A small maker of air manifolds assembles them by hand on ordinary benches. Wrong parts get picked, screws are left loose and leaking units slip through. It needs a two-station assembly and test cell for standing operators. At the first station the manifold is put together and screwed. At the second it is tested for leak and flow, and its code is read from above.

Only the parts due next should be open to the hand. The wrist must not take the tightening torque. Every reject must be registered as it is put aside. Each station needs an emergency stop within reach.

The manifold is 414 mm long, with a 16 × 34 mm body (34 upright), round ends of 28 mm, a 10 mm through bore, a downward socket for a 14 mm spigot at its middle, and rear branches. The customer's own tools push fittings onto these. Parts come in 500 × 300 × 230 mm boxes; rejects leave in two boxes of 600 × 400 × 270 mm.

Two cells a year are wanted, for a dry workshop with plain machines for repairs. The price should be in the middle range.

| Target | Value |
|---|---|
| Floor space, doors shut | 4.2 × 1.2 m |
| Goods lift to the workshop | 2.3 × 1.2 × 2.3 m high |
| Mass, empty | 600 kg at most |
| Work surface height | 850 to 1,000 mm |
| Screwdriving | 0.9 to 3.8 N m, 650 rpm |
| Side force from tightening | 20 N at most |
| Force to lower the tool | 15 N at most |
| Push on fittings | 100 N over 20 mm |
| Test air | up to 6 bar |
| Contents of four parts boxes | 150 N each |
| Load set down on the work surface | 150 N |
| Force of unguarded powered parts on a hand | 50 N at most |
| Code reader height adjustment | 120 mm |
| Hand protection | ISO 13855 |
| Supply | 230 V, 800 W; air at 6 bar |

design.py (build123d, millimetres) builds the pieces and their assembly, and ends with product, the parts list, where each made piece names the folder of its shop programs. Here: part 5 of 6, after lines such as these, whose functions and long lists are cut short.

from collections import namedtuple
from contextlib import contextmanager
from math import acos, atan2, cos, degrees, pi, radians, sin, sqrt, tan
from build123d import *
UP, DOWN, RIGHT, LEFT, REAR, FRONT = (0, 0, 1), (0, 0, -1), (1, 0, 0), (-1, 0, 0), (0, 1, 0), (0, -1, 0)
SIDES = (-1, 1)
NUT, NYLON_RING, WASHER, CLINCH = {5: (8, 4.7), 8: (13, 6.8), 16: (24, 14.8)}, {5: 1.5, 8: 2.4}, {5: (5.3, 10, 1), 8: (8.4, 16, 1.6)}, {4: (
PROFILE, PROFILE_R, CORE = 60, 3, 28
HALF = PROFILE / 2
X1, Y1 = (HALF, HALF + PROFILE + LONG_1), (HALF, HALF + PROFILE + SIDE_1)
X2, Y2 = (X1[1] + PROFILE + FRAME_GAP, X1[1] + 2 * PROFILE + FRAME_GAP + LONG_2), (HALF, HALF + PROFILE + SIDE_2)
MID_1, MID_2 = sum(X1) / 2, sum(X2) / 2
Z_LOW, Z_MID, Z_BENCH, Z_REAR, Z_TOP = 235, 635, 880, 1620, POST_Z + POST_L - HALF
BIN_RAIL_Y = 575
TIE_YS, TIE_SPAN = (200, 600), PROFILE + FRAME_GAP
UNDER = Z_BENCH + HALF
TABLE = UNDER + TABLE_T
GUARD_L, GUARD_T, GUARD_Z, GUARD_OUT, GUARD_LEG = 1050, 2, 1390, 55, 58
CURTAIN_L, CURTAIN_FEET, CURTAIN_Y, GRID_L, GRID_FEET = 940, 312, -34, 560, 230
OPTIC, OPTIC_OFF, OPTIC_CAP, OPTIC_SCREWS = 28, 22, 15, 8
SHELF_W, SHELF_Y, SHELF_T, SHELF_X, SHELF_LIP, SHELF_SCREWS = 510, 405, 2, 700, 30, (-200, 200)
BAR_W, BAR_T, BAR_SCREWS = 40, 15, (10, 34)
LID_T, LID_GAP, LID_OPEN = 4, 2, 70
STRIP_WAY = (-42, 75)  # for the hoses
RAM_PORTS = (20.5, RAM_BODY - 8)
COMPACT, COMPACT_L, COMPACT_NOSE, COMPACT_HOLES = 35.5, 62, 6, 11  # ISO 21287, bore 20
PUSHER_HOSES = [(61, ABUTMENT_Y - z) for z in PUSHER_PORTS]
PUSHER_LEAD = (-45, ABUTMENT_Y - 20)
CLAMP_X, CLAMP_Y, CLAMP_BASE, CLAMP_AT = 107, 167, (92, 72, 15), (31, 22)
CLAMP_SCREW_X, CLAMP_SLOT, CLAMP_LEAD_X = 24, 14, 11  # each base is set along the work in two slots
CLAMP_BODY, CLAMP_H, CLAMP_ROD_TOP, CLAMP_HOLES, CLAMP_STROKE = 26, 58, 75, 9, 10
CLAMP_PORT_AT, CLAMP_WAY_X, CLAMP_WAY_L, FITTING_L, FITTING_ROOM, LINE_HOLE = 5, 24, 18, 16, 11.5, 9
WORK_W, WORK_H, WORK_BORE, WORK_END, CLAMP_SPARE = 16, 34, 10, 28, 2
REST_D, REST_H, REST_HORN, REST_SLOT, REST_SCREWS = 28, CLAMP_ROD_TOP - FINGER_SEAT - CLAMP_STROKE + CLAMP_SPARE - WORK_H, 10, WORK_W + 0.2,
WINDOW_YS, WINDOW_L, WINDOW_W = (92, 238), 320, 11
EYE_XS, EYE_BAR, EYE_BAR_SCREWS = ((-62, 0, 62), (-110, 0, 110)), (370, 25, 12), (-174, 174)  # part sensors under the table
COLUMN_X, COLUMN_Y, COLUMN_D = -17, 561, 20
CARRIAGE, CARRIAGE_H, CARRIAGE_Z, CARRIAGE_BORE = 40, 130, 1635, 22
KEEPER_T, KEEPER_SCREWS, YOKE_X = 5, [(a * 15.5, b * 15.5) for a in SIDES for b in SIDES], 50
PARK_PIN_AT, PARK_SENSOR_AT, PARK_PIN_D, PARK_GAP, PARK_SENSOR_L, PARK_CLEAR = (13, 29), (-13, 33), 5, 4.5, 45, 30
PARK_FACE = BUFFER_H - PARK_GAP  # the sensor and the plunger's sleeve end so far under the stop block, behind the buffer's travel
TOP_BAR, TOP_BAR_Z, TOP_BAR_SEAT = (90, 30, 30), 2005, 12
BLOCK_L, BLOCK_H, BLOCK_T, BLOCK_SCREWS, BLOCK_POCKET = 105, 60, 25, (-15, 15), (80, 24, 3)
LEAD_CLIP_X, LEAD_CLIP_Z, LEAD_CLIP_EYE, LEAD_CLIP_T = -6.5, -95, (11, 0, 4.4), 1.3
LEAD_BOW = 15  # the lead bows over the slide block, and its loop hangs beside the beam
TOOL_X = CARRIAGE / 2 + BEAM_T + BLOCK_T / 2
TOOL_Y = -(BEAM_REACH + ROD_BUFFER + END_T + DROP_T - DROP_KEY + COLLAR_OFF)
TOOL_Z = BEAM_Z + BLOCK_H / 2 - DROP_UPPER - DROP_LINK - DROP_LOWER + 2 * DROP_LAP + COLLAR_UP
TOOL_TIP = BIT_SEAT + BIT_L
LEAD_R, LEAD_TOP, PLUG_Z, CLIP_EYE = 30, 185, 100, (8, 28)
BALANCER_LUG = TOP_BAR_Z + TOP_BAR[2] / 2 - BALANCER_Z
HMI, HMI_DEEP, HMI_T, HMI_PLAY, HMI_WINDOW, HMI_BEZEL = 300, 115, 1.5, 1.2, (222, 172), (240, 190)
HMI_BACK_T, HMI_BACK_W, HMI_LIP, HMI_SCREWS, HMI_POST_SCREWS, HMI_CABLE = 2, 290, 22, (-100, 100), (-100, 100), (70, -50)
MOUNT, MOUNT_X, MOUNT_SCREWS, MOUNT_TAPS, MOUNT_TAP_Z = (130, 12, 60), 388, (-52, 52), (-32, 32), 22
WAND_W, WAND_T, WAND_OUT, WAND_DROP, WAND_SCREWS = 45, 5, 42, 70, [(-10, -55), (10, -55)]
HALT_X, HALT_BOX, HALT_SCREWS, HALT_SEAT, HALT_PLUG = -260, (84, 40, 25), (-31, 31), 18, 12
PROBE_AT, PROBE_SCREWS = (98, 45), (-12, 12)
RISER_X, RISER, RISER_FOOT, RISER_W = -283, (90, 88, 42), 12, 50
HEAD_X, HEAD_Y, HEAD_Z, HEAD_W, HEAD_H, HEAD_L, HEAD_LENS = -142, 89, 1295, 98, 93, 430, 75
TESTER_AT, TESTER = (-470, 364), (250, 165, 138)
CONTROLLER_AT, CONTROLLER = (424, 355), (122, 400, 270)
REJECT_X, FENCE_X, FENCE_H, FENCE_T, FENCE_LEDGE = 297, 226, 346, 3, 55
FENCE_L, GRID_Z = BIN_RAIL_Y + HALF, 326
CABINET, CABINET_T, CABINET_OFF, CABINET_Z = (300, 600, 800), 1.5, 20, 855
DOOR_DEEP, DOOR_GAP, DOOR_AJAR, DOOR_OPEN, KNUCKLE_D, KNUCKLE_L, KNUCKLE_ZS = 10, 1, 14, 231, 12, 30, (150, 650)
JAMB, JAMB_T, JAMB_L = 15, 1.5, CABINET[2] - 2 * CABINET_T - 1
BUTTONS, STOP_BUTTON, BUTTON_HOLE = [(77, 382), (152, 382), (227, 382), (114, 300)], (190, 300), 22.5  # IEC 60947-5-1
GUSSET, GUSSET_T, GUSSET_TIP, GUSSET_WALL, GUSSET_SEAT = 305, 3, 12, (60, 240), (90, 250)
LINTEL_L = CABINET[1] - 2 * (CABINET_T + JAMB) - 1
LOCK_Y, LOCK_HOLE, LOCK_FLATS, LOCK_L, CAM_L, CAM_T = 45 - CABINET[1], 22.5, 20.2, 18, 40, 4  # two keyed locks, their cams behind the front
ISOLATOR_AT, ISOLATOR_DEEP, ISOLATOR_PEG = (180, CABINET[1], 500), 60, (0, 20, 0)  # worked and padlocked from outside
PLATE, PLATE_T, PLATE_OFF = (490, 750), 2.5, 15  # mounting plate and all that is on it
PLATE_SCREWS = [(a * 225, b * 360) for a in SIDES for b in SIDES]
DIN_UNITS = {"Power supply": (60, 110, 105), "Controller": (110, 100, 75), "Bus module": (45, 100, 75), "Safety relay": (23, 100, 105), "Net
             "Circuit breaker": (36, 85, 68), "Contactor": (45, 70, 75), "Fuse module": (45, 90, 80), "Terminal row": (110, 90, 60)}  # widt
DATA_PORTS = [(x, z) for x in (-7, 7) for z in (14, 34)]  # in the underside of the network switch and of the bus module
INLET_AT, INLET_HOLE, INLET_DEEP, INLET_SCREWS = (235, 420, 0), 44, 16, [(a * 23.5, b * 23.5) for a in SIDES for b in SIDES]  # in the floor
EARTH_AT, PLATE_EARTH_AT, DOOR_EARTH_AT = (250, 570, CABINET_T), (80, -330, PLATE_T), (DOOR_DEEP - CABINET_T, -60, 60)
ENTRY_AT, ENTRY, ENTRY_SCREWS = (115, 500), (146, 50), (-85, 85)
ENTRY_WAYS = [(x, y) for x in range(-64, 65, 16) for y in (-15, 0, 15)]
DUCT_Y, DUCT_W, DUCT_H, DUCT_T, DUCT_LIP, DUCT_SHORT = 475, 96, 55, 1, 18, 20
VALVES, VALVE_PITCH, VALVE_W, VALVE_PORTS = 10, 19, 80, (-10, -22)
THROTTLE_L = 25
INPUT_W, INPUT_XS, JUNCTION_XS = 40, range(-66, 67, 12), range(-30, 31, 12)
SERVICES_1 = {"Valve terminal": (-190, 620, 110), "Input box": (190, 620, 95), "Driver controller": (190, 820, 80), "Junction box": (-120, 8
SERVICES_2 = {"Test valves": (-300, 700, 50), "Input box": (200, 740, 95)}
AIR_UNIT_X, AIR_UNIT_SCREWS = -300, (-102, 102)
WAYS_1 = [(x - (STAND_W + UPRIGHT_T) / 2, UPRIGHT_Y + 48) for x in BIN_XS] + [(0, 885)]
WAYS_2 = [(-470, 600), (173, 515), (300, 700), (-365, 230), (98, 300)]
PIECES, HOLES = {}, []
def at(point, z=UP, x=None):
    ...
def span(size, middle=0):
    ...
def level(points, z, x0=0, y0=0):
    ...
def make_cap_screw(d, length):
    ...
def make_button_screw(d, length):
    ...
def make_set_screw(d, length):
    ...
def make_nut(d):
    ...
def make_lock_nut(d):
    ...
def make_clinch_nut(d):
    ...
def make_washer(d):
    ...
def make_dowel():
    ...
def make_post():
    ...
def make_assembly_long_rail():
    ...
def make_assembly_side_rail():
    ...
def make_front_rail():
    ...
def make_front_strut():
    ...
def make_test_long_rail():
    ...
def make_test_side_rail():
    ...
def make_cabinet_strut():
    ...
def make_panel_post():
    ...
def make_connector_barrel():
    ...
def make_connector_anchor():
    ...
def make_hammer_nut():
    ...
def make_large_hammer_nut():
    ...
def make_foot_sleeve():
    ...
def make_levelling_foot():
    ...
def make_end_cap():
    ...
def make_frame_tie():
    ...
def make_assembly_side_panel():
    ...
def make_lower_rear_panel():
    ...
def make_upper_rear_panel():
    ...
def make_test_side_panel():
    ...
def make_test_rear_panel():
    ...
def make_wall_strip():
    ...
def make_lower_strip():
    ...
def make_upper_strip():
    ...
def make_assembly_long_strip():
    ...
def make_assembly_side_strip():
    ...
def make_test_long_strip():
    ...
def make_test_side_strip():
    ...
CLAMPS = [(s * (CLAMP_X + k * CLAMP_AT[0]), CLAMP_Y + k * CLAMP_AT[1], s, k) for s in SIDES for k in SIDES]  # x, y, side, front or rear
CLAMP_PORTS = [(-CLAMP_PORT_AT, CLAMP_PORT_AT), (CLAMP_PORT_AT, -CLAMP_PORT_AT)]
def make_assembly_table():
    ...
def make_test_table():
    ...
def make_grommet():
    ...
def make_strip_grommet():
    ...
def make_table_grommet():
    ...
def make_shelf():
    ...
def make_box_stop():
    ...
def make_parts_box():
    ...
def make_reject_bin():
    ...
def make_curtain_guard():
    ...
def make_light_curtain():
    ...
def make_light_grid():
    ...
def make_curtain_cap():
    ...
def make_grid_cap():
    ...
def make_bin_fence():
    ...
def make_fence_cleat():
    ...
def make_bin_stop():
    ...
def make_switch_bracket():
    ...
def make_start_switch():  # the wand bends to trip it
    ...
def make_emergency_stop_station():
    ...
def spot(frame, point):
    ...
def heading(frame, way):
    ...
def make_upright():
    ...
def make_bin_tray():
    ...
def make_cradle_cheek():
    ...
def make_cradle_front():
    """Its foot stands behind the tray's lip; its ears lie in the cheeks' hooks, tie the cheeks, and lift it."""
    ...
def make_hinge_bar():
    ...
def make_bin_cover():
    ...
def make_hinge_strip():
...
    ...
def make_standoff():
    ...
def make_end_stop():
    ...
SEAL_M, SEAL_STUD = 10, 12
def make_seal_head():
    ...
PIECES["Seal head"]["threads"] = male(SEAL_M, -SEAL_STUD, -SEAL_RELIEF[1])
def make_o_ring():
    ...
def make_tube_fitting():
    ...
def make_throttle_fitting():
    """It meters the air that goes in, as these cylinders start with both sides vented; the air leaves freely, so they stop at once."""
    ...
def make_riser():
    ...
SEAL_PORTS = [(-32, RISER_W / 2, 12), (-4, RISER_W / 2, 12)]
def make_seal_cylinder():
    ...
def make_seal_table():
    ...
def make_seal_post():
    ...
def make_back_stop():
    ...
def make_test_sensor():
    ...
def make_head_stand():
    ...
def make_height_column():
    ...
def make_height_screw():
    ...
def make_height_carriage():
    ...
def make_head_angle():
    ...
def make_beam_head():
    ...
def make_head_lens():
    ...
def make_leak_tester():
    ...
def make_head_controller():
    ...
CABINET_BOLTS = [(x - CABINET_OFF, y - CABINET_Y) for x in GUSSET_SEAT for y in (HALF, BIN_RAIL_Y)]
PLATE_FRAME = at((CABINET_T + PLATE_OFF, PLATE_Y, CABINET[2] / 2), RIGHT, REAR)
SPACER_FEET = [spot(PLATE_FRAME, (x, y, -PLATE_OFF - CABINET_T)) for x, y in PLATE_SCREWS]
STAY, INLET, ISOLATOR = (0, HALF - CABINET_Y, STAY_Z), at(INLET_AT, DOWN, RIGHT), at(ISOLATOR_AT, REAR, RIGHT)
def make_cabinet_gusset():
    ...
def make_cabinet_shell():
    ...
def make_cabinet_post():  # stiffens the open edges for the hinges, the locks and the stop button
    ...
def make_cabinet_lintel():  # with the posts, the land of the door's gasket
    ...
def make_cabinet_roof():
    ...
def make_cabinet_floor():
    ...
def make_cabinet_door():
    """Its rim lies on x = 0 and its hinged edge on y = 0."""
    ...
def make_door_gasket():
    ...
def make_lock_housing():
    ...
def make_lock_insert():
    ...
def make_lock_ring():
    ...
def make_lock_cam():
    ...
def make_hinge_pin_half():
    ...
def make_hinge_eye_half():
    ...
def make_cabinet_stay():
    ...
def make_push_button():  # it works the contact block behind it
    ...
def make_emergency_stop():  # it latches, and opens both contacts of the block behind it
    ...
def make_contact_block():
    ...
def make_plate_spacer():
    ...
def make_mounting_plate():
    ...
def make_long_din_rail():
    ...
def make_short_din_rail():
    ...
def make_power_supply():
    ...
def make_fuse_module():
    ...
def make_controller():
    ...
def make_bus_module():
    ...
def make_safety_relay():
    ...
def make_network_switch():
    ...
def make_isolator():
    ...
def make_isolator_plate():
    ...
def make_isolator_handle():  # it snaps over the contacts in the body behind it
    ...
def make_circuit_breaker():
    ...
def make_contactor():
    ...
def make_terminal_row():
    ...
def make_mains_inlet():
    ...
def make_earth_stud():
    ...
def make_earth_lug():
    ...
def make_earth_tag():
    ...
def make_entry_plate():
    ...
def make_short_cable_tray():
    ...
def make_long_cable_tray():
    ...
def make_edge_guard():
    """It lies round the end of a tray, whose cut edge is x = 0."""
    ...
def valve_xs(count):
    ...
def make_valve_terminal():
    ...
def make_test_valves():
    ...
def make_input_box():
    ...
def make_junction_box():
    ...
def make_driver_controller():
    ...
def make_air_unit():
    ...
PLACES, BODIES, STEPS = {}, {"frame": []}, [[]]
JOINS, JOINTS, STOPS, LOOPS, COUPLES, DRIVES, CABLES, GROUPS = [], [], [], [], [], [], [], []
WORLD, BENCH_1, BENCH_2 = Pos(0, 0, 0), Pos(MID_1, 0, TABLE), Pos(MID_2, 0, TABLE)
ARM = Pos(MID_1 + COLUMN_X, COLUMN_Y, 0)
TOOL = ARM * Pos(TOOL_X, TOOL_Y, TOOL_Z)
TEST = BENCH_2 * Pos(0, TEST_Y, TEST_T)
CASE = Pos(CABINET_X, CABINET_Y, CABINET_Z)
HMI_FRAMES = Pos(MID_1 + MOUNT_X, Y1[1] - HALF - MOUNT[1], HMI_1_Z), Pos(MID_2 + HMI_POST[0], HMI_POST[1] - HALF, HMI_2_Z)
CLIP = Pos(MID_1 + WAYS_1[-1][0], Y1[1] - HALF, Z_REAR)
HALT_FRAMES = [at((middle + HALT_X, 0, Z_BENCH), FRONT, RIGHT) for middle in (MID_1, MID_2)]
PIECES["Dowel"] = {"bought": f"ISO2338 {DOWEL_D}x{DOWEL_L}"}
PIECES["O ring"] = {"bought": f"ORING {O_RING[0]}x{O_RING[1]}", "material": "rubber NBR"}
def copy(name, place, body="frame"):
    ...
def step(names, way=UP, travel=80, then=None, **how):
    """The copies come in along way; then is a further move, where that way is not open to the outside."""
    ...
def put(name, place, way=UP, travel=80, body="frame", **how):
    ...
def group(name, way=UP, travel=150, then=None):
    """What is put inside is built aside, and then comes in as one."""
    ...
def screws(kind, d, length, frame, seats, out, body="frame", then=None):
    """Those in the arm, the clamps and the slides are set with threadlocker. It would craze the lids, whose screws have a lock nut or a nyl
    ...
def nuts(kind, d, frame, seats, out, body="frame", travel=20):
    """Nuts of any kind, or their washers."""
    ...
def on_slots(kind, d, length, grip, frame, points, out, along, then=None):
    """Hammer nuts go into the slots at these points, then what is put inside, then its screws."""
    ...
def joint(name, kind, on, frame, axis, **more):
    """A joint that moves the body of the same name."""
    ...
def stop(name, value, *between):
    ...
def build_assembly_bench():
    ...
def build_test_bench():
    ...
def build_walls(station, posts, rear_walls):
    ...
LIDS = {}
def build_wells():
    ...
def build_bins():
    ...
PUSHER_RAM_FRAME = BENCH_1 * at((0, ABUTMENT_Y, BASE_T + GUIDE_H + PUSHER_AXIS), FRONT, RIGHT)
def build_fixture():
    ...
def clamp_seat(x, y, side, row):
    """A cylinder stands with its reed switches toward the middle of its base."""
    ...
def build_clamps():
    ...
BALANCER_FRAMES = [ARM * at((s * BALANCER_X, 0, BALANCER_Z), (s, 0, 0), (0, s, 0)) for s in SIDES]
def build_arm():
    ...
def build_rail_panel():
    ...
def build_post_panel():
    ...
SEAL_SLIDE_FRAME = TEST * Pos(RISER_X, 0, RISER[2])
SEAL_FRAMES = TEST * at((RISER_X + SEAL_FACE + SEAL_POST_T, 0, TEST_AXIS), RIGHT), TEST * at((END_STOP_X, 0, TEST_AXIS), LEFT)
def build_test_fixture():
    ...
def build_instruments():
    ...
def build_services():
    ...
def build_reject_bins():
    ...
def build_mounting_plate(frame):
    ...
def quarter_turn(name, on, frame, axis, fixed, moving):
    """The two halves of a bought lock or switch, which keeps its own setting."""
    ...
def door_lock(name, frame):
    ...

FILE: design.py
def build_cabinet(post):
    depth, width, height = CABINET
    for y in (HALF, BIN_RAIL_Y):
        frame = Pos(X2[1] + HALF, y - HALF, CABINET_Z)
        with on_slots("Button", 8, 16, GUSSET_T + WASHER[8][2], frame, [(0, HALF, -z) for z in GUSSET_WALL], RIGHT, UP):
            put("Cabinet gusset", frame, RIGHT)
            nuts("Washer", 8, frame, [(GUSSET_T, HALF, -z) for z in GUSSET_WALL], RIGHT)
    axis = CASE * Pos(depth + DOOR_GAP / 2, width + KNUCKLE_D / 2, 0)
    ajar, out = axis * Rot(0, 0, DOOR_AJAR), [(depth, 0, 0)]
    put("Cabinet stay", CASE * at(STAY, LEFT), RIGHT)
    with group("cabinet", RIGHT, 400):
        shell = put("Cabinet shell", CASE)
        for name, z, way in (("Cabinet floor", 0, DOWN), ("Cabinet roof", height - CABINET_T, UP)):
            JOINS.append([put(name, CASE * Pos(0, 0, z), way), shell, "weld"])  # TIG, ground flush
        JOINS.append([put("Earth stud", CASE * Pos(*EARTH_AT), RIGHT), "Cabinet floor-1", "weld"])
        for y in span(width - 2 * CABINET_T - JAMB, width / 2):
            JOINS.append([put("Cabinet post", CASE * Pos(depth - JAMB / 2, y, CABINET_T), RIGHT), shell, "weld"])
        for z, end in zip(span(height - 2 * CABINET_T - JAMB, height / 2), ("Cabinet floor-1", "Cabinet roof-1")):
            JOINS.append([put("Cabinet lintel", CASE * at((depth - JAMB / 2, (width - LINTEL_L) / 2, z), REAR, RIGHT), RIGHT), end, "weld"])
        JOINS.extend([put("Hinge pin half", axis * Pos(0, 0, z), REAR), shell, "weld"] for z in KNUCKLE_ZS)
        step([copy("Plate spacer", CASE * at((CABINET_T, y, z), RIGHT)) for _, y, z in SPACER_FEET], RIGHT, depth)
        screws("Button", 6, 8, CASE, SPACER_FEET, LEFT)
        step([copy("Push button", CASE * at((x, 0, z), FRONT)) for x, z in BUTTONS] + [copy("Emergency stop", CASE * at((STOP_BUTTON[0], 0, STOP_BUTTON[1]), FRONT))], FRONT)
        step([copy("Contact block", CASE * at((x, CABINET_T, z), REAR, RIGHT)) for x, z in [*BUTTONS, STOP_BUTTON]], REAR, 30, out)
        put("Entry plate", CASE * Pos(*ENTRY_AT, 0), DOWN)
        screws("Button", 5, 12, CASE, [(ENTRY_AT[0] + x, ENTRY_AT[1], CABINET_T) for x in ENTRY_SCREWS], UP, then=out)
        put("Mains inlet", CASE * INLET, DOWN)
        screws("Button", 4, 10, CASE * INLET, level(INLET_SCREWS, -CABINET_T), DOWN, then=out)
    screws("Button", 8, 16, CASE, level(CABINET_BOLTS, CABINET_T), UP, then=out)
    nuts("Lock nut", 8, CASE, level(CABINET_BOLTS, -GUSSET_T), DOWN)
    screws("Cap", 6, 30, CASE * Pos(CABINET_T, 0, 0), [STAY], RIGHT)
    with group("mounting plate", RIGHT, depth + 50):
        build_mounting_plate(CASE * PLATE_FRAME)
    screws("Button", 6, 10, CASE * PLATE_FRAME, level(PLATE_SCREWS, PLATE_T), UP)
    switch = CASE * ISOLATOR
    quarter_turn("main switch", "frame", switch, UP, *step([copy("Isolator plate", switch), copy("Isolator handle", switch, "main switch")], REAR))
    put("Isolator", switch * at((0, 0, -CABINET_T), DOWN, RIGHT), FRONT, 30, then=out)
    with group("door", UP, KNUCKLE_L):
        leaf = ajar * Pos(DOOR_GAP / 2, -KNUCKLE_D / 2, 0)
        door = put("Cabinet door", leaf, body="door")
        JOINS.append([put("Earth stud", leaf * at(DOOR_EARTH_AT, LEFT), LEFT, body="door"), door, "weld"])
        JOINS.extend([put("Hinge eye half", ajar * Pos(0, 0, z), heading(ajar, REAR), body="door"), door, "weld"] for z in KNUCKLE_ZS)
        JOINS.append([put("Door gasket", leaf * Pos(DOOR_DEEP - CABINET_T, 0, 0), heading(leaf, LEFT), body="door"), door, "glue"])
        for name, z in zip(("lower lock", "upper lock"), KNUCKLE_ZS):
            door_lock(name, leaf * at((DOOR_DEEP, LOCK_Y, z), RIGHT, DOWN))
    # The locks hold the door shut on its gasket, and open only with their key; opened, it swings on until it lies against the frame's rear post, so that the hinges never bind
    joint("door", "hinge", "frame", axis * Pos(0, 0, height / 2), UP, range=[-DOOR_AJAR, DOOR_OPEN - DOOR_AJAR], holds_by="hand", lifts_off=True)
    stop("door", -DOOR_AJAR, door, shell)
    stop("door", DOOR_OPEN - DOOR_AJAR, door, post)


def build_cell():
    assembly_posts, test_posts = build_assembly_bench(), build_test_bench()
    build_wells()
    build_bins()
    build_fixture()
    build_clamps()
    build_arm()
    build_test_fixture()
    build_post_panel()
    build_instruments()
    build_walls("Test", test_posts, [("Test rear panel", "Wall strip", Z_BENCH, Z_TOP)])
    build_walls("Assembly", assembly_posts, [("Lower rear panel", "Lower strip", Z_BENCH, Z_REAR), ("Upper rear panel", "Upper strip", Z_REAR, Z_TOP)])
    build_rail_panel()
    build_services()
    build_reject_bins()
    build_cabinet(test_posts[X2[1], Y2[1]])

def copies(name, piece):
    """The piece at each of its places; the threads that were just cut in it go into the parts list."""
    threads = [{"male": False, "d": h.d, "pitch": h.pitch, "from": h.at, "to": tuple(Vector(h.at) + Vector(h.way) * h.depth)} for h in HOLES if h.kind == "tap"]
    if threads:
        PIECES[name]["threads"] = PIECES[name].get("threads", []) + threads
    HOLES.clear()
    return [place * piece for place in PLACES[name]]


# ---------------------------------------------------------------- cables and hoses

LEAD, MAINS, HOSE, SAFETY = "grey plastic", "black rubber", "#cfe0ee plastic", "yellow plastic"
WIRE, RETURN, EARTH = "#2a4fa0 plastic", "#a8c0e8 plastic", "#8fb524 plastic"
LOW, DEEP = Z_BENCH - HALF - 14, Z_BENCH - HALF - DUCT_H - 60  # the levels at which they pass under the rails and under the trays
TRUNK = []


def run(d, corners, frame=WORLD, body="frame"):
    """A cable's points along straight runs, with bends of four diameters' radius."""
    corners = [Vector(spot(frame, c)) for c in dict.fromkeys(corners)]
    ways = [(b - a).normalized() for a, b in zip(corners, corners[1:])]
    points = [(corners[0], ways[0])]
    for corner, before, after in zip(corners[1:], ways, ways[1:]):
        back = 4 * d * tan(radians(before.get_angle(after)) / 2)
        points += [(corner - before * back, before), (corner + after * back, after)] if back > 0.5 else [(corner, after)]
    return [[body, tuple(point), tuple(way)] for point, way in [*points, (corners[-1], ways[-1])]]


def cable(d, finish, *runs):
    CABLES.append({"d": d, "finish": finish, "through": [point for points in runs for point in points]})


def lay(d, finish, corners, frame=WORLD):
    cable(d, finish, run(d, corners, frame))


def spots(frame, *points):
    return [spot(frame, p) for p in points]


def service(middle, services, name):
    return Pos(middle + services[name][0], services[name][1], UNDER)


def to_socket(corners, socket, z, out=35):
    """Goes on from under the table, at the level z, to a socket that looks to the front."""
    (x, y, _), (sx, sy, sz) = corners[-1], socket
    return [*corners, (x, y, z), (sx, sy - out, z), (sx, sy - out, sz), socket]


def terminal(name, end, x=0, z=14):
    """Where a wire enters the top (1) or the bottom (-1) of a unit on a rail, in the mounting plate's frame."""
    piece, _, number = name.rpartition("-")
    return spot((CASE * PLATE_FRAME).inverse() * PLACES[piece][int(number) - 1], (x, end * DIN_UNITS[piece][1] / 2, z))


def to_cabinet(d, finish, corners, unit="Terminal row"):
    """Goes on into the cable tray, along it, and up through the entry plate to the next free terminal or port of a unit."""
    k, taken, (x, _, z) = len(TRUNK), TRUNK.count(unit), corners[-1]
    TRUNK.append(unit)
    lane, floor = DUCT_Y - 40 + 10 * (k // 3), Z_BENCH - HALF - DUCT_H + 7 + 9 * (k % 3)
    join = [] if x > X2[1] else [(x, lane, z), (x + 130, lane, floor)] if z > floor else [(x, lane, z), (x, lane, floor)]
    ex, ey, _ = spot(CASE, (*Vector(ENTRY_AT) + Vector(ENTRY_WAYS[k]),))
    port = (6 * taken - 50, 14) if unit == "Terminal row" else DATA_PORTS[taken]
    tx, ty, tz = spot(CASE * PLATE_FRAME, terminal(f"{unit}-1", -1, *port))
    lay(d, finish, [*corners, *join, *[(X2[1] + HALF, lane, floor)] * bool(join), (ex, ey, floor if join else z), (ex, ey, CABINET_Z + 35), (tx, ty, CABINET_Z + 85), (tx, ty, tz)])


def data_and_supply(corners, unit):
    """A screened data lead to a port of its own, and a 24 V lead beside it to the terminals."""
    way = (Vector(corners[1]) - Vector(corners[0])).normalized()
    for d, end, aside in ((6, unit, Vector(-2, -2, -2)), (4, "Terminal row", Vector(2, 2, 2))):
        first, *rest = (Vector(corner) + aside for corner in corners)
        to_cabinet(d, LEAD, [tuple(point) for point in (first - way * way.dot(aside), *rest)], end)


def lay_lid_lines(valves, inputs, junctions):
    """The reed switches' lead and the opening hose of each lid; it closes by weight, and its cylinder's rear port breathes through a silencer."""
    for number, (name, (hinge, ram)) in enumerate(LIDS.items()):
        for k, (d, finish, z) in enumerate([(3, LEAD, 43), (4, HOSE, RAM_PORTS[1])], 1):
            off, x = 5 * (k - 1), STRIP_WAY[0] - 5 * (k - 1)
            start = run(d, [(-3, 12.5, z), (-15, 12.5, z)] if d == 3 else [(-ELBOW_X, ELBOW_Y, z), (-15, ELBOW_Y, z)], ram, f"{name} cylinder")
            bow = [[f"{name} cylinder", spot(ram, (-34, ELBOW_Y, z - 24)), heading(ram, DOWN)]] if k == 2 else []
            if "bin" in name:
                wx, wy, _ = spot(BENCH_1, (*WAYS_1[number - 2], 0))
                y = LID_GAP + BAR_W + 8
                over, down = spots(hinge, (x, y, 2), (x, y, off - 21))
                corners = [over, down, (wx, wy + off, down[2])]
            else:
                over, down = spots(hinge, (x, STRIP_WAY[1], 2), (x, STRIP_WAY[1], -34))
                wx = down[0] + off
                corners = [over, down, (wx, 310, down[2]), (wx, 360, Z_BENCH), (wx, SHELF_Y + 160, Z_BENCH)]
            socket = (inputs if "bin" in name else junctions).pop() if d == 3 else valves[number][k // 2]
            cable(d, finish, start, bow, run(d, to_socket(corners, socket, LOW - 4 * k, 22 + 5 * k)))


def lay_assembly_station():
    block, box, controller, junction = (service(MID_1, SERVICES_1, name) for name in SERVICES_1)
    valves = [spots(block, *[(x, -VALVE_W / 2, z) for z in VALVE_PORTS[::-1]]) for x in valve_xs(VALVES)]
    inputs, junctions = (spots(frame, *[(x, -INPUT_W / 2 - 8, -18) for x in xs]) for frame, xs in ((box, INPUT_XS), (junction, JUNCTION_XS)))
    lay_lid_lines(valves, inputs, junctions)
    z = PUSHER_RAM_FRAME.position.Z
    for k, (x, y) in enumerate(PUSHER_HOSES):
        lay(4, HOSE, to_socket([(MID_1 + COMPACT / 2 + THROTTLE_L, y, z), (MID_1 + x, y, z)], valves[5][k], LOW - 14, 22 + 10 * k))
    x, y = PUSHER_LEAD
    lay(3, LEAD, to_socket([(MID_1 - COMPACT / 2 - 2, y, z), (MID_1 + x, y, z)], inputs.pop(), LOW))
    for number, clamp in enumerate(CLAMPS):
        seat, hole = clamp_seat(*clamp), CLAMP_LEAD_X - CLAMP_AT[0]
        for k, port in enumerate(spots(seat, *level(CLAMP_PORTS, -THROTTLE_L))):
            lay(4, HOSE, to_socket([port], valves[6 + number][k], LOW - 14 - 5 * k, 22 + 10 * k))
        lay(3, LEAD, to_socket(spots(seat, (-CLAMP_BODY / 2 - 2, -3.5, 14), (hole, 0, 4)), junctions.pop(), LOW - 26))
    for y, xs in zip(WINDOW_YS, EYE_XS):
        for x in xs:
            lay(3, LEAD, to_socket([(MID_1 + x, y, UNDER - 45)], inputs.pop(), LOW + 8))
    lay(4, LEAD, to_socket(start_lead(MID_1), inputs.pop(), LOW))
    side, rear = (spot(clip, LEAD_CLIP_EYE) for clip in PLACES["Lead clip"])
    eye, socket = spot(CLIP, (0, -CLIP_EYE[0], -CLIP_EYE[1])), spot(controller, (-40, -70.5, -35))
    wx, wy, _ = spot(BENCH_1, (*WAYS_1[-1], 0))
    on_arm = spots(TOOL, (0, -2 * LEAD_R, PLUG_Z), (0, -2 * LEAD_R, PLUG_Z - 28), (-30, 0, PLUG_Z - 28))
    on_arm += [(*side[:2], on_arm[-1][2]), (*side[:2], rear[2] + LEAD_BOW), (rear[0], side[1] + 100, rear[2] + LEAD_BOW)]
    on_arm += [(rear[0], rear[1] + y, rear[2] + z) for y, z in ((-15, 0), (32, 0), (32, -BLOCK_H))]
    loop = [["frame", (eye[0] + 20, eye[1] - 75, eye[2] - 290), REAR]]
    fixed = [(eye[0] + 40, eye[1], eye[2] - 120), (eye[0] + 40, *eye[1:]), (eye[0] - 36, *eye[1:]), (wx, wy, TABLE + 60)]
    cable(6, LEAD, run(6, on_arm, body="reach"), loop, run(6, to_socket(fixed, socket, LOW - 20)))
    x, y, z = spot(PLACES["Park sensor"][0], (0, 0, PARK_SENSOR_L - PARK_FACE))
    down = (wx - 45, eye[1] + 4)
    lay(3, LEAD, to_socket([(x, y, z), (x, y, z + 30), (*down, z + 30), (*down, TABLE + 160), (wx - 6, wy, TABLE + 40)], inputs.pop(), LOW - 8))
    drop = lambda frame, x, y, z, out: spots(frame, (x, y, z), (x + out, y, z), (x + out, y, DEEP - UNDER))
    to_cabinet(7, MAINS, drop(controller, 69, -20, -40, 65))
    to_cabinet(5, LEAD, drop(controller, 69, 20, -40, 55))
    to_cabinet(6, LEAD, drop(box, 84, 0, -17, 60), "Bus module")
    to_cabinet(7, LEAD, drop(junction, 49, 0, -17, 45))
    data_and_supply(drop(block, 99, 25, -17, 60), "Bus module")
    start, turn = spots(HMI_FRAMES[0], (HMI_CABLE[0], 45 - HMI_DEEP, HMI_CABLE[1]), (HMI_CABLE[0], MOUNT[1] + PROFILE + 8, HMI_CABLE[1]))
    data_and_supply([start, turn, (*turn[:2], DEEP), (X1[1] + TIE_SPAN / 2, 800, DEEP)], "Network switch")
    for x, inward in zip(X1, (1, -1)):
        z = Z_MID - HALF - 12 + 4 * inward
        to_cabinet(5, LEAD, [*curtain_lead(x, inward, z), (X1[1] + TIE_SPAN / 2 + 8 * inward, 110, z)])
    for side, frame, drum in zip(SIDES, BALANCER_FRAMES, ("left drum", "right drum")):
        cable(2, "stainless steel", [[drum, spot(frame, (26, -22, 24)), heading(frame, (-0.6, -0.8, 0))], ["frame", spot(frame, (4, -60, 21)), DOWN],
                                     ["arm", spot(ARM, (side * YOKE_X, 0, CARRIAGE_Z + CARRIAGE_H + KEEPER_T + 14)), DOWN]])
        lay(2, "stainless steel", [(side * 36, 35, 18), (side * 42, BALANCER_LUG, 12), (side * TOP_BAR[1] / 2, BALANCER_LUG, 12)], frame)  # safety rope


def start_lead(middle):
    z = Z_BENCH - HALF - WAND_DROP
    return [(middle, -WAND_OUT - 15, z), (middle, -WAND_OUT - 15, z - 20), (middle - 40, PROFILE + 20, z - 20)]


def curtain_lead(x, inward, z):
    """From a light curtain's socket down the front post, and round it under a rail."""
    socket = x + inward * (OPTIC_OFF + OPTIC / 2 - HALF), CURTAIN_Y, GUARD_Z - CURTAIN_L / 2 - OPTIC_CAP + 4
    return [socket, (*socket[:2], socket[2] - 20), (socket[0], -5, socket[2] - 50), (socket[0], -5, z), (x + inward * 55, -5, z), (x + inward * 55, 110, z)]


def lay_test_station():
    block, box = (service(MID_2, SERVICES_2, name) for name in SERVICES_2)
    valves = [spots(block, *[(x, -VALVE_W / 2, z) for z in VALVE_PORTS[::-1]]) for x in valve_xs(2)]
    inputs = spots(box, *[(x, -INPUT_W / 2 - 8, -18) for x in INPUT_XS])
    tester_way, panel_way, controller_way, seal_way, sensor_way = ((MID_2 + x, y) for x, y in WAYS_2)
    tester, controller = BENCH_2 * Pos(*TESTER_AT, 0), BENCH_2 * Pos(*CONTROLLER_AT, 0)
    air = Pos(MID_2 + AIR_UNIT_X, Y2[1], Z_BENCH - HALF - 78)
    for k, (x, y, z) in enumerate(spots(SEAL_SLIDE_FRAME, *SEAL_PORTS)):
        lay(4, HOSE, to_socket([(x, y + THROTTLE_L, z), (x, seal_way[1] + 4 + 10 * k, z), (seal_way[0], seal_way[1] - 3 + 6 * k, z)], valves[0][k], Z_BENCH - 25, 22 + 10 * k))
    x, y, z = spot(SEAL_SLIDE_FRAME, (-40, -RISER_W / 2 - 2, 8.5))
    lay(3, LEAD, to_socket([(x, y, z), (seal_way[0] - 6, y, z), (seal_way[0] - 6, seal_way[1], z)], inputs.pop(), DEEP + 40))
    inlet, outlet = (spot(frame, (0, 0, -SEAL_STUD - FITTING_L)) for frame in SEAL_FRAMES)
    cable(4, HOSE, [["seal", inlet, LEFT]], run(4, spots(tester, (-20, -120, 30), (-20, -60, 14), (-20, 3, 14))))  # test air
    (x, y, z), (wx, wy) = outlet, sensor_way
    corners = [outlet, (x + 20, y, z), (x + 20, y + 50, z), (wx + 5, wy, TABLE + 45), (wx + 5, wy, LOW), (MID_2 - 100, wy, LOW), (MID_2 - 200, wy + 60, Z_BENCH - 25)]
    lay(4, HOSE, to_socket(corners, valves[1][0], Z_BENCH - 25))
    x, y, z = spot(TEST, (PROBE_AT[0], PROBE_AT[1] + 17, 10))
    lay(3, LEAD, to_socket([(x, y, z), (*sensor_way, z)], inputs.pop(), Z_BENCH - 20))
    lay(4, LEAD, to_socket([*start_lead(MID_2)[:2], (MID_2, 300, 760), (MID_2 + 60, 380, 760)], inputs.pop(), Z_BENCH - 25))
    for x in (-REJECT_X, REJECT_X):
        for side in SIDES:
            x0, y, z = MID_2 + x + side * (FENCE_X - FENCE_T - OPTIC_OFF - OPTIC / 2), (FENCE_L + GRID_L) / 2 + OPTIC_CAP - 4, Z_LOW + HALF + GRID_Z
            lay(4, LEAD, to_socket([(x0, y, z), (x0, y + 30, z)], inputs.pop(), LOW))
    data_and_supply(spots(block, (39, 25, -17), (160, 25, -17)), "Bus module")
    start, turn = spots(box, (84, 0, -17), (140, 0, -17))
    to_cabinet(6, LEAD, [start, turn], "Bus module")
    x, y, z = spot(tester, (4, TESTER[1], 40))
    data_and_supply([(x, y, z), (x, tester_way[1], z), (x, tester_way[1], Z_BENCH)], "Network switch")
    x, y, z = spot(HMI_FRAMES[1], (HMI_CABLE[0], 45 - HMI_DEEP, HMI_CABLE[1]))
    data_and_supply([(x, y, z), (*panel_way, z), (*panel_way, Z_BENCH), (x + 60, panel_way[1] + 90, Z_BENCH), (x + 130, panel_way[1] + 90, Z_BENCH)], "Network switch")
    x, _, z = spot(controller, (-CONTROLLER[0] / 2, 0, 50))
    for d, finish, y, unit in ((7, MAINS, controller_way[1] - 4, "Terminal row"), (6, LEAD, controller_way[1] + 4, "Network switch")):
        to_cabinet(d, finish, [(x, y, z), (controller_way[0], y, z), (controller_way[0], y, Z_BENCH - 5)], unit)
    head = (MID_2 + HEAD_X, HEAD_Y + HEAD_L, HEAD_Z + 28)
    cable(8, MAINS, [["head height", head, REAR]], run(8, [(head[0] + 130, 740, HEAD_Z - 100), (head[0] + 130, 740, TABLE + 110), (x, 740, TABLE + 110)]))
    to_cabinet(5, LEAD, [*curtain_lead(X2[0], 1, DEEP), (X1[1] + TIE_SPAN / 2 + 16, 110, DEEP)])
    to_cabinet(5, LEAD, [*curtain_lead(X2[1], -1, LOW - 20), (X2[1] + 70, 110, LOW - 20)])
    start, turn = spots(air, (21, -23, 0), (21, -70, 0))
    to_cabinet(5, LEAD, [start, turn, (turn[0] + 100, turn[1] - 100, Z_BENCH - 10)])  # dump valve
    x, y, z = spot(service(MID_1, SERVICES_1, "Valve terminal"), (0, VALVE_W / 2, -17))
    start, turn = spots(air, (63, 0, -27), (63, 0, -125))
    lay(8, HOSE, [start, turn, (turn[0] - 100, y + 80, turn[2]), (x, y + 80, turn[2]), (x, y + 80, z), (x, y, z)])
    lay(6, HOSE, spots(air, (63, -23, 0), (63, -55, 0)) + spots(block, (63, 70, -17), (0, 70, -17), (0, VALVE_W / 2, -17)))
    x, y, z = spot(tester, (-5, TESTER[1], 40))
    lay(6, HOSE, [*spots(air, (90, 0, 0), (125, 0, 0), (125, tester_way[1] - Y2[1], 0)), (x, tester_way[1], air.position.Z), (x, tester_way[1], z), (x, y, z)])


def wire_cabinet():
    (ix, iy, _), (ex, ey, ez), (sx, sy, sz) = INLET_AT, EARTH_AT, spot(ISOLATOR, (0, 0, 20 - ISOLATOR_DEEP))
    lay(6, MAINS, [(ix, iy, INLET_DEEP), (ix, iy, 100), (sx, sy, 300), (sx, sy, sz - 28)], CASE)
    for k in (1, 2):
        tx, ty, tz = spot(PLATE_FRAME, terminal(f"Circuit breaker-{k}", 1))
        lay(3, MAINS, [(sx - 24, sy + 16 * k - 24, sz), (tx, ty, sz), (tx, ty, tz)], CASE)
    lay(3, EARTH, [(ix, iy + 12, INLET_DEEP), (ix, iy + 12, 45), (ex, ey, 45), (ex, ey, ez + 14)], CASE)
    tx, ty, tz = spot(PLATE_FRAME, terminal("Terminal row-1", -1, 52, 30))
    lay(3, EARTH, [(ex, ey, ez + 14), (ex, ey, 60), (tx, ty, 75), (tx, ty, tz)], CASE)
    tags = PLACES["Earth tag"]
    for lug, table, tray in zip(PLACES["Earth lug"], tags[:2], tags[2:]):
        to_cabinet(3, EARTH, spots(lug, (20, 0, 2), (Z_BENCH - DEEP - 25, 0, 6)))
        for strap in (spots(table, (16, 0, 2), (50, 0, 4), (50, 0, PROFILE + 30)), spots(tray, (16, 0, 2))):
            lay(3, EARTH, strap + spots(lug, (PROFILE, 0, 2), (20, 0, 2)))
    px, py, pz = spot(PLATE_FRAME * Pos(*PLATE_EARTH_AT), (0, 0, 14))
    lay(3, EARTH, [(px, py, pz), (ex - 40, py, pz), (ex, ey, pz), (ex, ey, ez + 14)], CASE)
    stud = PLACES["Earth stud"][-1]
    cable(3, EARTH, [["frame", spot(CASE, (ex, ey, ez + 14)), UP], ["frame", spot(CASE, (ex + 15, ey - 60, 80)), UP], ["door", spot(stud, (0, 0, 14)), heading(stud, DOWN)]])
    links = [(MAINS, "Circuit breaker-2", -1, 0, "Power supply-1", -1, 15), (MAINS, "Circuit breaker-1", -1, -8, "Contactor-1", 1, -10), (MAINS, "Contactor-1", -1, 0, "Contactor-2", -1, 0),
             (MAINS, "Contactor-2", 1, -10, "Terminal row-1", 1, -45),
             (WIRE, "Power supply-1", 1, -15, "Fuse module-1", 1, 15), (WIRE, "Fuse module-1", -1, 10, "Terminal row-1", 1, -30), (WIRE, "Fuse module-1", -1, -10, "Terminal row-1", 1, -25),
             (RETURN, "Power supply-1", -1, -25, "Terminal row-1", 1, -37), (LEAD, "Controller-1", 1, -40, "Bus module-1", 1, 17), (LEAD, "Controller-1", 1, -48, "Network switch-1", 1, 11),
             (LEAD, "Controller-1", -1, 40, "Terminal row-1", 1, -10),
             (SAFETY, "Safety relay-1", -1, 4, "Contactor-1", 1, 10), (SAFETY, "Safety relay-1", -1, 8, "Contactor-2", 1, 10)]
    relays = [f"Safety relay-{k}" for k in (1, 2, 3)]
    for name in ("Controller-1", "Bus module-1", "Network switch-1", *relays):
        links += [(WIRE, "Fuse module-1", 1, -15 if name in relays else 0, name, 1, 0), (RETURN, "Power supply-1", 1, 25, name, 1, -7)]  # 24 V and 0 V
    for k, relay in enumerate(relays):
        links += [(SAFETY, relay, -1, 0, "Terminal row-1", 1, 5 * k), (WIRE, relay, 1, 7, "Controller-1", 1, 8 * k - 32)]  # what it cuts, and its state
    for k, (finish, *ends) in enumerate(links):
        (ax, ay, z), (bx, by, _) = a, b = terminal(*ends[:3]), terminal(*ends[3:])
        ay, by, side, lift = ay + ends[1] * (16 + k % 3 * 4), by + ends[4] * (16 + k % 3 * 4), PLATE[0] / 2 + 8 + k % 2 * 4, z + k % 12 * 4
        lay(3, finish, [a, (ax, ay, z), *([] if abs(ay - by) < 20 else [(side, ay, lift), (side, by, lift)]), (bx, by, z), b], CASE * PLATE_FRAME)
    for k, (x, z) in enumerate([*BUTTONS, STOP_BUTTON]):
        stops = k >= len(BUTTONS) - 1  # the reset button and the emergency stop
        tx, ty, tz = spot(PLATE_FRAME, terminal("Safety relay-1", -1, 8 - 4 * k) if stops else terminal("Controller-1", -1, 10 * k - 40))
        y, below = 62 + 4 * k, tz - 36 - 4 * k
        lay(3, SAFETY if stops else WIRE, [(x, CABINET_T + 42, z), (x, y, z), (x, y, below), (tx, y, below), (tx, ty, below), (tx, ty, tz)], CASE)


def lay_stop_leads():
    """From each station's emergency stop, round under its front rail; the second then rises over the edge of the cable tray."""
    for frame, low, over in zip(HALT_FRAMES, (LOW - 26, LOW), ([], [(PROFILE + 30, LOW), (200, Z_BENCH - 20)])):
        x, y, z = spot(frame, (HALT_BOX[0] / 2 + HALT_PLUG, 0, HALT_BOX[2] / 2))
        to_cabinet(5, SAFETY, [(x, y, z), (x + 30, y, z), (x + 30, y, low), *[(x + 30, *point) for point in over]])


def lay_cables():
    lay_assembly_station()
    lay_test_station()
    wire_cabinet()
    lay_stop_leads()


def over_work(x, above):
    """The arm's pose that holds the bit so far above the clamped work."""
    across, out = x - COLUMN_X, COLUMN_Y - CLAMP_Y
    along = sqrt(across ** 2 + out ** 2 - TOOL_X ** 2)
    return {"reach": along + TOOL_Y, "arm.turn": degrees(atan2(across, out) - atan2(TOOL_X, along)), "arm.slide": TABLE + CLAMP_BASE[2] + REST_H + WORK_H + above + TOOL_TIP - TOOL_Z}


if __name__ == "__main__":
    build_cell()
    lay_cables()
    assembly = Compound(children=[
        *copies("Post", make_post()),  # Post
        *copies("Assembly long rail", make_assembly_long_rail()),  # Assembly long rail
        *copies("Assembly side rail", make_assembly_side_rail()),  # Assembly side rail
        *copies("Front rail", make_front_rail()),  # Front rail
        *copies("Front strut", make_front_strut()),  # Front strut
        *copies("Test long rail", make_test_long_rail()),  # Test long rail
        *copies("Test side rail", make_test_side_rail()),  # Test side rail
        *copies("Cabinet strut", make_cabinet_strut()),  # Cabinet strut
        *copies("Panel post", make_panel_post()),  # Panel post
        *copies("Connector barrel", make_connector_barrel()),  # Connector barrel
        *copies("Connector anchor", make_connector_anchor()),  # Connector anchor
        *copies("Hammer nut", make_hammer_nut()),  # Hammer nut
        *copies("Large hammer nut", make_large_hammer_nut()),  # Large hammer nut
        *copies("Foot sleeve", make_foot_sleeve()),  # Foot sleeve
        *copies("Levelling foot", make_levelling_foot()),  # Levelling foot
        *copies("End cap", make_end_cap()),  # End cap
        *copies("Frame tie", make_frame_tie()),  # Frame tie
        *copies("Assembly side panel", make_assembly_side_panel()),  # Assembly side panel
        *copies("Lower rear panel", make_lower_rear_panel()),  # Lower rear panel
        *copies("Upper rear panel", make_upper_rear_panel()),  # Upper rear panel
        *copies("Test side panel", make_test_side_panel()),  # Test side panel
        *copies("Test rear panel", make_test_rear_panel()),  # Test rear panel
        *copies("Wall strip", make_wall_strip()),  # Wall strip
        *copies("Lower strip", make_lower_strip()),  # Lower strip
        *copies("Upper strip", make_upper_strip()),  # Upper strip
        *copies("Assembly long strip", make_assembly_long_strip()),  # Assembly long strip
        *copies("Assembly side strip", make_assembly_side_strip()),  # Assembly side strip
        *copies("Test long strip", make_test_long_strip()),  # Test long strip
        *copies("Test side strip", make_test_side_strip()),  # Test side strip
        *copies("Assembly table", make_assembly_table()),  # Assembly table
        *copies("Test table", make_test_table()),  # Test table
        *copies("Grommet", make_grommet()),  # Grommet
        *copies("Strip grommet", make_strip_grommet()),  # Strip grommet
        *copies("Table grommet", make_table_grommet()),  # Table grommet
        *copies("Shelf", make_shelf()),  # Shelf
        *copies("Box stop", make_box_stop()),  # Box stop
        *copies("Parts box", make_parts_box()),  # Parts box
        *copies("Reject bin", make_reject_bin()),  # Reject bin
        *copies("Curtain guard", make_curtain_guard()),  # Curtain guard
        *copies("Light curtain", make_light_curtain()),  # Light curtain
        *copies("Light grid", make_light_grid()),  # Light grid
        *copies("Curtain cap", make_curtain_cap()),  # Curtain cap
        *copies("Grid cap", make_grid_cap()),  # Grid cap
        *copies("Bin fence", make_bin_fence()),  # Bin fence
        *copies("Fence cleat", make_fence_cleat()),  # Fence cleat
        *copies("Bin stop", make_bin_stop()),  # Bin stop
        *copies("Switch bracket", make_switch_bracket()),  # Switch bracket
        *copies("Start switch", make_start_switch()),  # Start switch
        *copies("Emergency stop station", make_emergency_stop_station()),  # Emergency stop station
        *copies("Upright", make_upright()),  # Upright
        *copies("Bin tray", make_bin_tray()),  # Bin tray
        *copies("Cradle cheek", make_cradle_cheek()),  # Cradle cheek
        *copies("Cradle front", make_cradle_front()),  # Cradle front
        *copies("Hinge bar", make_hinge_bar()),  # Hinge bar
        *copies("Bin cover", make_bin_cover()),  # Bin cover
        *copies("Hinge strip", make_hinge_strip()),  # Hinge strip
        *copies("Bin lid", make_bin_lid()),  # Bin lid
        *copies("Table lid", make_table_lid()),  # Table lid
        *copies("Lid spine", make_lid_spine()),  # Lid spine
        *copies("Fixed leaf", make_fixed_leaf()),  # Fixed leaf
        *copies("Moving leaf", make_moving_leaf()),  # Moving leaf
        *copies("Clevis", make_clevis()),  # Clevis
        *copies("Pivot screw", make_pivot_screw()),  # Pivot screw
        *copies("Lid cylinder", make_lid_cylinder()),  # Lid cylinder
        *copies("Lid piston", make_lid_piston()),  # Lid piston
        *copies("Fixture base", make_fixture_base()),  # Fixture base
        *copies("Guide rail", make_guide_rail()),  # Guide rail
        *copies("Guide runner", make_guide_runner()),  # Guide runner
        *copies("Crosshead", make_crosshead()),  # Crosshead
        *copies("Pusher plate", make_pusher_plate()),  # Pusher plate
        *copies("Pusher cylinder", make_pusher_cylinder()),  # Pusher cylinder
        *copies("Pusher piston", make_pusher_piston()),  # Pusher piston
        *copies("Abutment", make_abutment()),  # Abutment
        *copies("Hood", make_hood()),  # Hood
        *copies("Hood cheek", make_hood_cheek()),  # Hood cheek
        *copies("Hood foot", make_hood_foot()),  # Hood foot
        *copies("Left clamp base", make_left_clamp_base()),  # Left clamp base
        *copies("Right clamp base", make_right_clamp_base()),  # Right clamp base
        *copies("Clamp cylinder", make_clamp_cylinder()),  # Clamp cylinder
        *copies("Clamp piston", make_clamp_piston()),  # Clamp piston
        *copies("Clamp finger", make_clamp_finger()),  # Clamp finger
        *copies("Rest pad", make_rest_pad()),  # Rest pad
        *copies("Locating pin", make_locating_pin()),  # Locating pin
        *copies("Sensor bar", make_sensor_bar()),  # Sensor bar
        *copies("Part sensor", make_part_sensor()),  # Part sensor
        *copies("Column foot", make_column_foot()),  # Column foot
        *copies("Clamping lever", make_clamping_lever()),  # Clamping lever
        *copies("Column", make_column()),  # Column
        *copies("Carriage", make_carriage()),  # Carriage
        *copies("Column bush", make_column_bush()),  # Column bush
        *copies("Bush keeper", make_bush_keeper()),  # Bush keeper
        *copies("Cable yoke", make_cable_yoke()),  # Cable yoke
        *copies("Rope end", make_rope_end()),  # Rope end
        *copies("Column buffer", make_column_buffer()),  # Column buffer
        *copies("Stop block", make_stop_block()),  # Stop block
        *copies("Plunger sleeve", make_plunger_sleeve()),  # Plunger sleeve
        *copies("Park pin", make_park_pin()),  # Park pin
        *copies("Park sensor", make_park_sensor()),  # Park sensor
        *copies("Set collar", make_set_collar()),  # Set collar
        *copies("Collar buffer", make_collar_buffer()),  # Collar buffer
        *copies("Balancer bar", make_balancer_bar()),  # Balancer bar
        *copies("Balancer case", make_balancer_case()),  # Balancer case
        *copies("Balancer cover", make_balancer_cover()),  # Balancer cover
        *copies("Balancer shaft", make_balancer_shaft()),  # Balancer shaft
        *copies("Balancer drum", make_balancer_drum()),  # Balancer drum
        *copies("Drum bearing", make_drum_bearing()),  # Drum bearing
        *copies("Balancer spring", make_balancer_spring()),  # Balancer spring
        *copies("Beam", make_beam()),  # Beam
        *copies("Slide block", make_slide_block()),  # Slide block
        *copies("Rod bush", make_rod_bush()),  # Rod bush
        *copies("Slide rod", make_slide_rod()),  # Slide rod
        *copies("Rod buffer", make_rod_buffer()),  # Rod buffer
        *copies("Rod plate", make_rod_plate()),  # Rod plate
        *copies("Upper drop bar", make_upper_drop_bar()),  # Upper drop bar
        *copies("Lead clip", make_lead_clip()),  # Lead clip
        *copies("Drop link", make_drop_link()),  # Drop link
        *copies("Lower drop bar", make_lower_drop_bar()),  # Lower drop bar
        *copies("Tool collar", make_tool_collar()),  # Tool collar
        *copies("Collar cap", make_collar_cap()),  # Collar cap
        *copies("Driver housing", make_driver_housing()),  # Driver housing
        *copies("Driver nose", make_driver_nose()),  # Driver nose
        *copies("Spindle bearing", make_spindle_bearing()),  # Spindle bearing
        *copies("Driver spindle", make_driver_spindle()),  # Driver spindle
        *copies("Bit magnet", make_bit_magnet()),  # Bit magnet
        *copies("Driver bit", make_driver_bit()),  # Driver bit
        *copies("Ring gear", make_ring_gear()),  # Ring gear
        *copies("Planet gear", make_planet_gear()),  # Planet gear
        *copies("Sun carrier", make_sun_carrier()),  # Sun carrier
        *copies("Motor stator", make_motor_stator()),  # Motor stator

        *copies("Motor rotor", make_motor_rotor()),  # Motor rotor
        *copies("Driver board", make_driver_board()),  # Driver board
        *copies("Driver lead", make_driver_lead()),  # Driver lead
        *copies("Driver plug", make_driver_plug()),  # Driver plug
        *copies("Panel box", make_panel_box()),  # Panel box
        *copies("Panel lug", make_panel_lug()),  # Panel lug
        *copies("Panel back", make_panel_back()),  # Panel back
        *copies("Touch panel", make_touch_panel()),  # Touch panel
        *copies("Rail plate", make_rail_plate()),  # Rail plate
        *copies("Cable clip", make_cable_clip()),  # Cable clip
        *copies("Post gusset", make_post_gusset()),  # Post gusset
        *copies("Test plate", make_test_plate()),  # Test plate
        *copies("Support", make_support()),  # Support
        *copies("Standoff", make_standoff()),  # Standoff
        *copies("End stop", make_end_stop()),  # End stop
        *copies("Seal head", make_seal_head()),  # Seal head
        *copies("O ring", make_o_ring()),  # O ring
        *copies("Tube fitting", make_tube_fitting()),  # Tube fitting
        *copies("Throttle fitting", make_throttle_fitting()),  # Throttle fitting
        *copies("Riser", make_riser()),  # Riser
        *copies("Seal cylinder", make_seal_cylinder()),  # Seal cylinder
        *copies("Seal table", make_seal_table()),  # Seal table
        *copies("Seal post", make_seal_post()),  # Seal post
        *copies("Back stop", make_back_stop()),  # Back stop
        *copies("Test sensor", make_test_sensor()),  # Test sensor
        *copies("Head stand", make_head_stand()),  # Head stand
        *copies("Height column", make_height_column()),  # Height column
        *copies("Height screw", make_height_screw()),  # Height screw
        *copies("Height carriage", make_height_carriage()),  # Height carriage
        *copies("Head angle", make_head_angle()),  # Head angle
        *copies("Beam head", make_beam_head()),  # Beam head
        *copies("Head lens", make_head_lens()),  # Head lens
        *copies("Leak tester", make_leak_tester()),  # Leak tester
        *copies("Head controller", make_head_controller()),  # Head controller
        *copies("Cabinet gusset", make_cabinet_gusset()),  # Cabinet gusset
        *copies("Cabinet shell", make_cabinet_shell()),  # Cabinet shell
        *copies("Cabinet post", make_cabinet_post()),  # Cabinet post
        *copies("Cabinet lintel", make_cabinet_lintel()),  # Cabinet lintel
        *copies("Cabinet roof", make_cabinet_roof()),  # Cabinet roof
        *copies("Cabinet floor", make_cabinet_floor()),  # Cabinet floor
        *copies("Cabinet door", make_cabinet_door()),  # Cabinet door
        *copies("Door gasket", make_door_gasket()),  # Door gasket
        *copies("Lock housing", make_lock_housing()),  # Lock housing
        *copies("Lock insert", make_lock_insert()),  # Lock insert
        *copies("Lock ring", make_lock_ring()),  # Lock ring
        *copies("Lock cam", make_lock_cam()),  # Lock cam
        *copies("Hinge pin half", make_hinge_pin_half()),  # Hinge pin half
        *copies("Hinge eye half", make_hinge_eye_half()),  # Hinge eye half
        *copies("Cabinet stay", make_cabinet_stay()),  # Cabinet stay
        *copies("Push button", make_push_button()),  # Push button
        *copies("Emergency stop", make_emergency_stop()),  # Emergency stop
        *copies("Contact block", make_contact_block()),  # Contact block
        *copies("Plate spacer", make_plate_spacer()),  # Plate spacer
        *copies("Mounting plate", make_mounting_plate()),  # Mounting plate
        *copies("Long din rail", make_long_din_rail()),  # Long din rail
        *copies("Short din rail", make_short_din_rail()),  # Short din rail
        *copies("Power supply", make_power_supply()),  # Power supply
        *copies("Fuse module", make_fuse_module()),  # Fuse module
        *copies("Controller", make_controller()),  # Controller
        *copies("Bus module", make_bus_module()),  # Bus module
        *copies("Safety relay", make_safety_relay()),  # Safety relay
        *copies("Network switch", make_network_switch()),  # Network switch
        *copies("Isolator", make_isolator()),  # Isolator
        *copies("Isolator plate", make_isolator_plate()),  # Isolator plate
        *copies("Isolator handle", make_isolator_handle()),  # Isolator handle
        *copies("Circuit breaker", make_circuit_breaker()),  # Circuit breaker
        *copies("Contactor", make_contactor()),  # Contactor
        *copies("Terminal row", make_terminal_row()),  # Terminal row
        *copies("Mains inlet", make_mains_inlet()),  # Mains inlet
        *copies("Earth stud", make_earth_stud()),  # Earth stud
        *copies("Earth lug", make_earth_lug()),  # Earth lug
        *copies("Earth tag", make_earth_tag()),  # Earth tag
        *copies("Entry plate", make_entry_plate()),  # Entry plate
        *copies("Short cable tray", make_short_cable_tray()),  # Short cable tray
        *copies("Long cable tray", make_long_cable_tray()),  # Long cable tray
        *copies("Edge guard", make_edge_guard()),  # Edge guard
        *copies("Valve terminal", make_valve_terminal()),  # Valve terminal
        *copies("Test valves", make_test_valves()),  # Test valves
        *copies("Input box", make_input_box()),  # Input box
        *copies("Junction box", make_junction_box()),  # Junction box
        *copies("Driver controller", make_driver_controller()),  # Driver controller
        *copies("Air unit", make_air_unit()),  # Air unit
        *copies("Dowel", make_dowel()),  # Dowel
        *copies("Nut M16", make_nut(16)),  # Nut M16
        *copies("Washer M5", make_washer(5)),  # Washer M5
        *copies("Lock nut M5", make_lock_nut(5)),  # Lock nut M5
        *copies("Clinch nut M4", make_clinch_nut(4)),  # Clinch nut M4
        *copies("Washer M8", make_washer(8)),  # Washer M8
        *copies("Lock nut M8", make_lock_nut(8)),  # Lock nut M8
        *copies("Clinch nut M5", make_clinch_nut(5)),  # Clinch nut M5
        *copies("Button screw M4x10", make_button_screw(4, 10)),  # Button screw M4x10
        *copies("Button screw M4x16", make_button_screw(4, 16)),  # Button screw M4x16
        *copies("Button screw M4x6", make_button_screw(4, 6)),  # Button screw M4x6
        *copies("Button screw M4x8", make_button_screw(4, 8)),  # Button screw M4x8
        *copies("Button screw M5x10", make_button_screw(5, 10)),  # Button screw M5x10
        *copies("Button screw M5x12", make_button_screw(5, 12)),  # Button screw M5x12
        *copies("Button screw M5x16", make_button_screw(5, 16)),  # Button screw M5x16
        *copies("Button screw M5x20", make_button_screw(5, 20)),  # Button screw M5x20
        *copies("Button screw M5x25", make_button_screw(5, 25)),  # Button screw M5x25
        *copies("Button screw M5x8", make_button_screw(5, 8)),  # Button screw M5x8
        *copies("Button screw M6x10", make_button_screw(6, 10)),  # Button screw M6x10
        *copies("Button screw M6x12", make_button_screw(6, 12)),  # Button screw M6x12
        *copies("Button screw M6x16", make_button_screw(6, 16)),  # Button screw M6x16
        *copies("Button screw M6x20", make_button_screw(6, 20)),  # Button screw M6x20
        *copies("Button screw M6x8", make_button_screw(6, 8)),  # Button screw M6x8
        *copies("Button screw M8x16", make_button_screw(8, 16)),  # Button screw M8x16
        *copies("Cap screw M3x10", make_cap_screw(3, 10)),  # Cap screw M3x10
        *copies("Cap screw M3x12", make_cap_screw(3, 12)),  # Cap screw M3x12
        *copies("Cap screw M3x20", make_cap_screw(3, 20)),  # Cap screw M3x20
        *copies("Cap screw M3x30", make_cap_screw(3, 30)),  # Cap screw M3x30
        *copies("Cap screw M4x16", make_cap_screw(4, 16)),  # Cap screw M4x16
        *copies("Cap screw M4x30", make_cap_screw(4, 30)),  # Cap screw M4x30
        *copies("Cap screw M5x12", make_cap_screw(5, 12)),  # Cap screw M5x12
        *copies("Cap screw M5x20", make_cap_screw(5, 20)),  # Cap screw M5x20
        *copies("Cap screw M5x25", make_cap_screw(5, 25)),  # Cap screw M5x25
        *copies("Cap screw M5x30", make_cap_screw(5, 30)),  # Cap screw M5x30
        *copies("Cap screw M6x12", make_cap_screw(6, 12)),  # Cap screw M6x12
        *copies("Cap screw M6x16", make_cap_screw(6, 16)),  # Cap screw M6x16
        *copies("Cap screw M6x20", make_cap_screw(6, 20)),  # Cap screw M6x20
        *copies("Cap screw M6x30", make_cap_screw(6, 30)),  # Cap screw M6x30
        *copies("Cap screw M6x55", make_cap_screw(6, 55)),  # Cap screw M6x55
        *copies("Cap screw M6x70", make_cap_screw(6, 70)),  # Cap screw M6x70
        *copies("Cap screw M8x16", make_cap_screw(8, 16)),  # Cap screw M8x16
        *copies("Cap screw M8x20", make_cap_screw(8, 20)),  # Cap screw M8x20
        *copies("Cap screw M8x25", make_cap_screw(8, 25)),  # Cap screw M8x25
        *copies("Set screw M6x6", make_set_screw(6, 6)),  # Set screw M6x6
        *copies("Set screw M8x10", make_set_screw(8, 10)),  # Set screw M8x10
        *copies("Set screw M8x30", make_set_screw(8, 30)),  # Set screw M8x30
    ])

    clamps = lambda angle: {f"clamp {k + 1}": angle for k in range(len(CLAMPS))}
    product = {
        "name": "Two-station assembly and test cell",
        "yearly": 2,
        "pieces": PIECES,
        "bodies": BODIES,
        "joins": JOINS,
        "joints": JOINTS,
        "stops": STOPS,
        "loops": LOOPS,
        "couples": COUPLES,
        "drives": DRIVES,
        "tools": [{"on": "Driver bit-1", "at": spot(TOOL, (0, 0, -TOOL_TIP)), "payload_kg": 0.05}],  # the screw on the bit
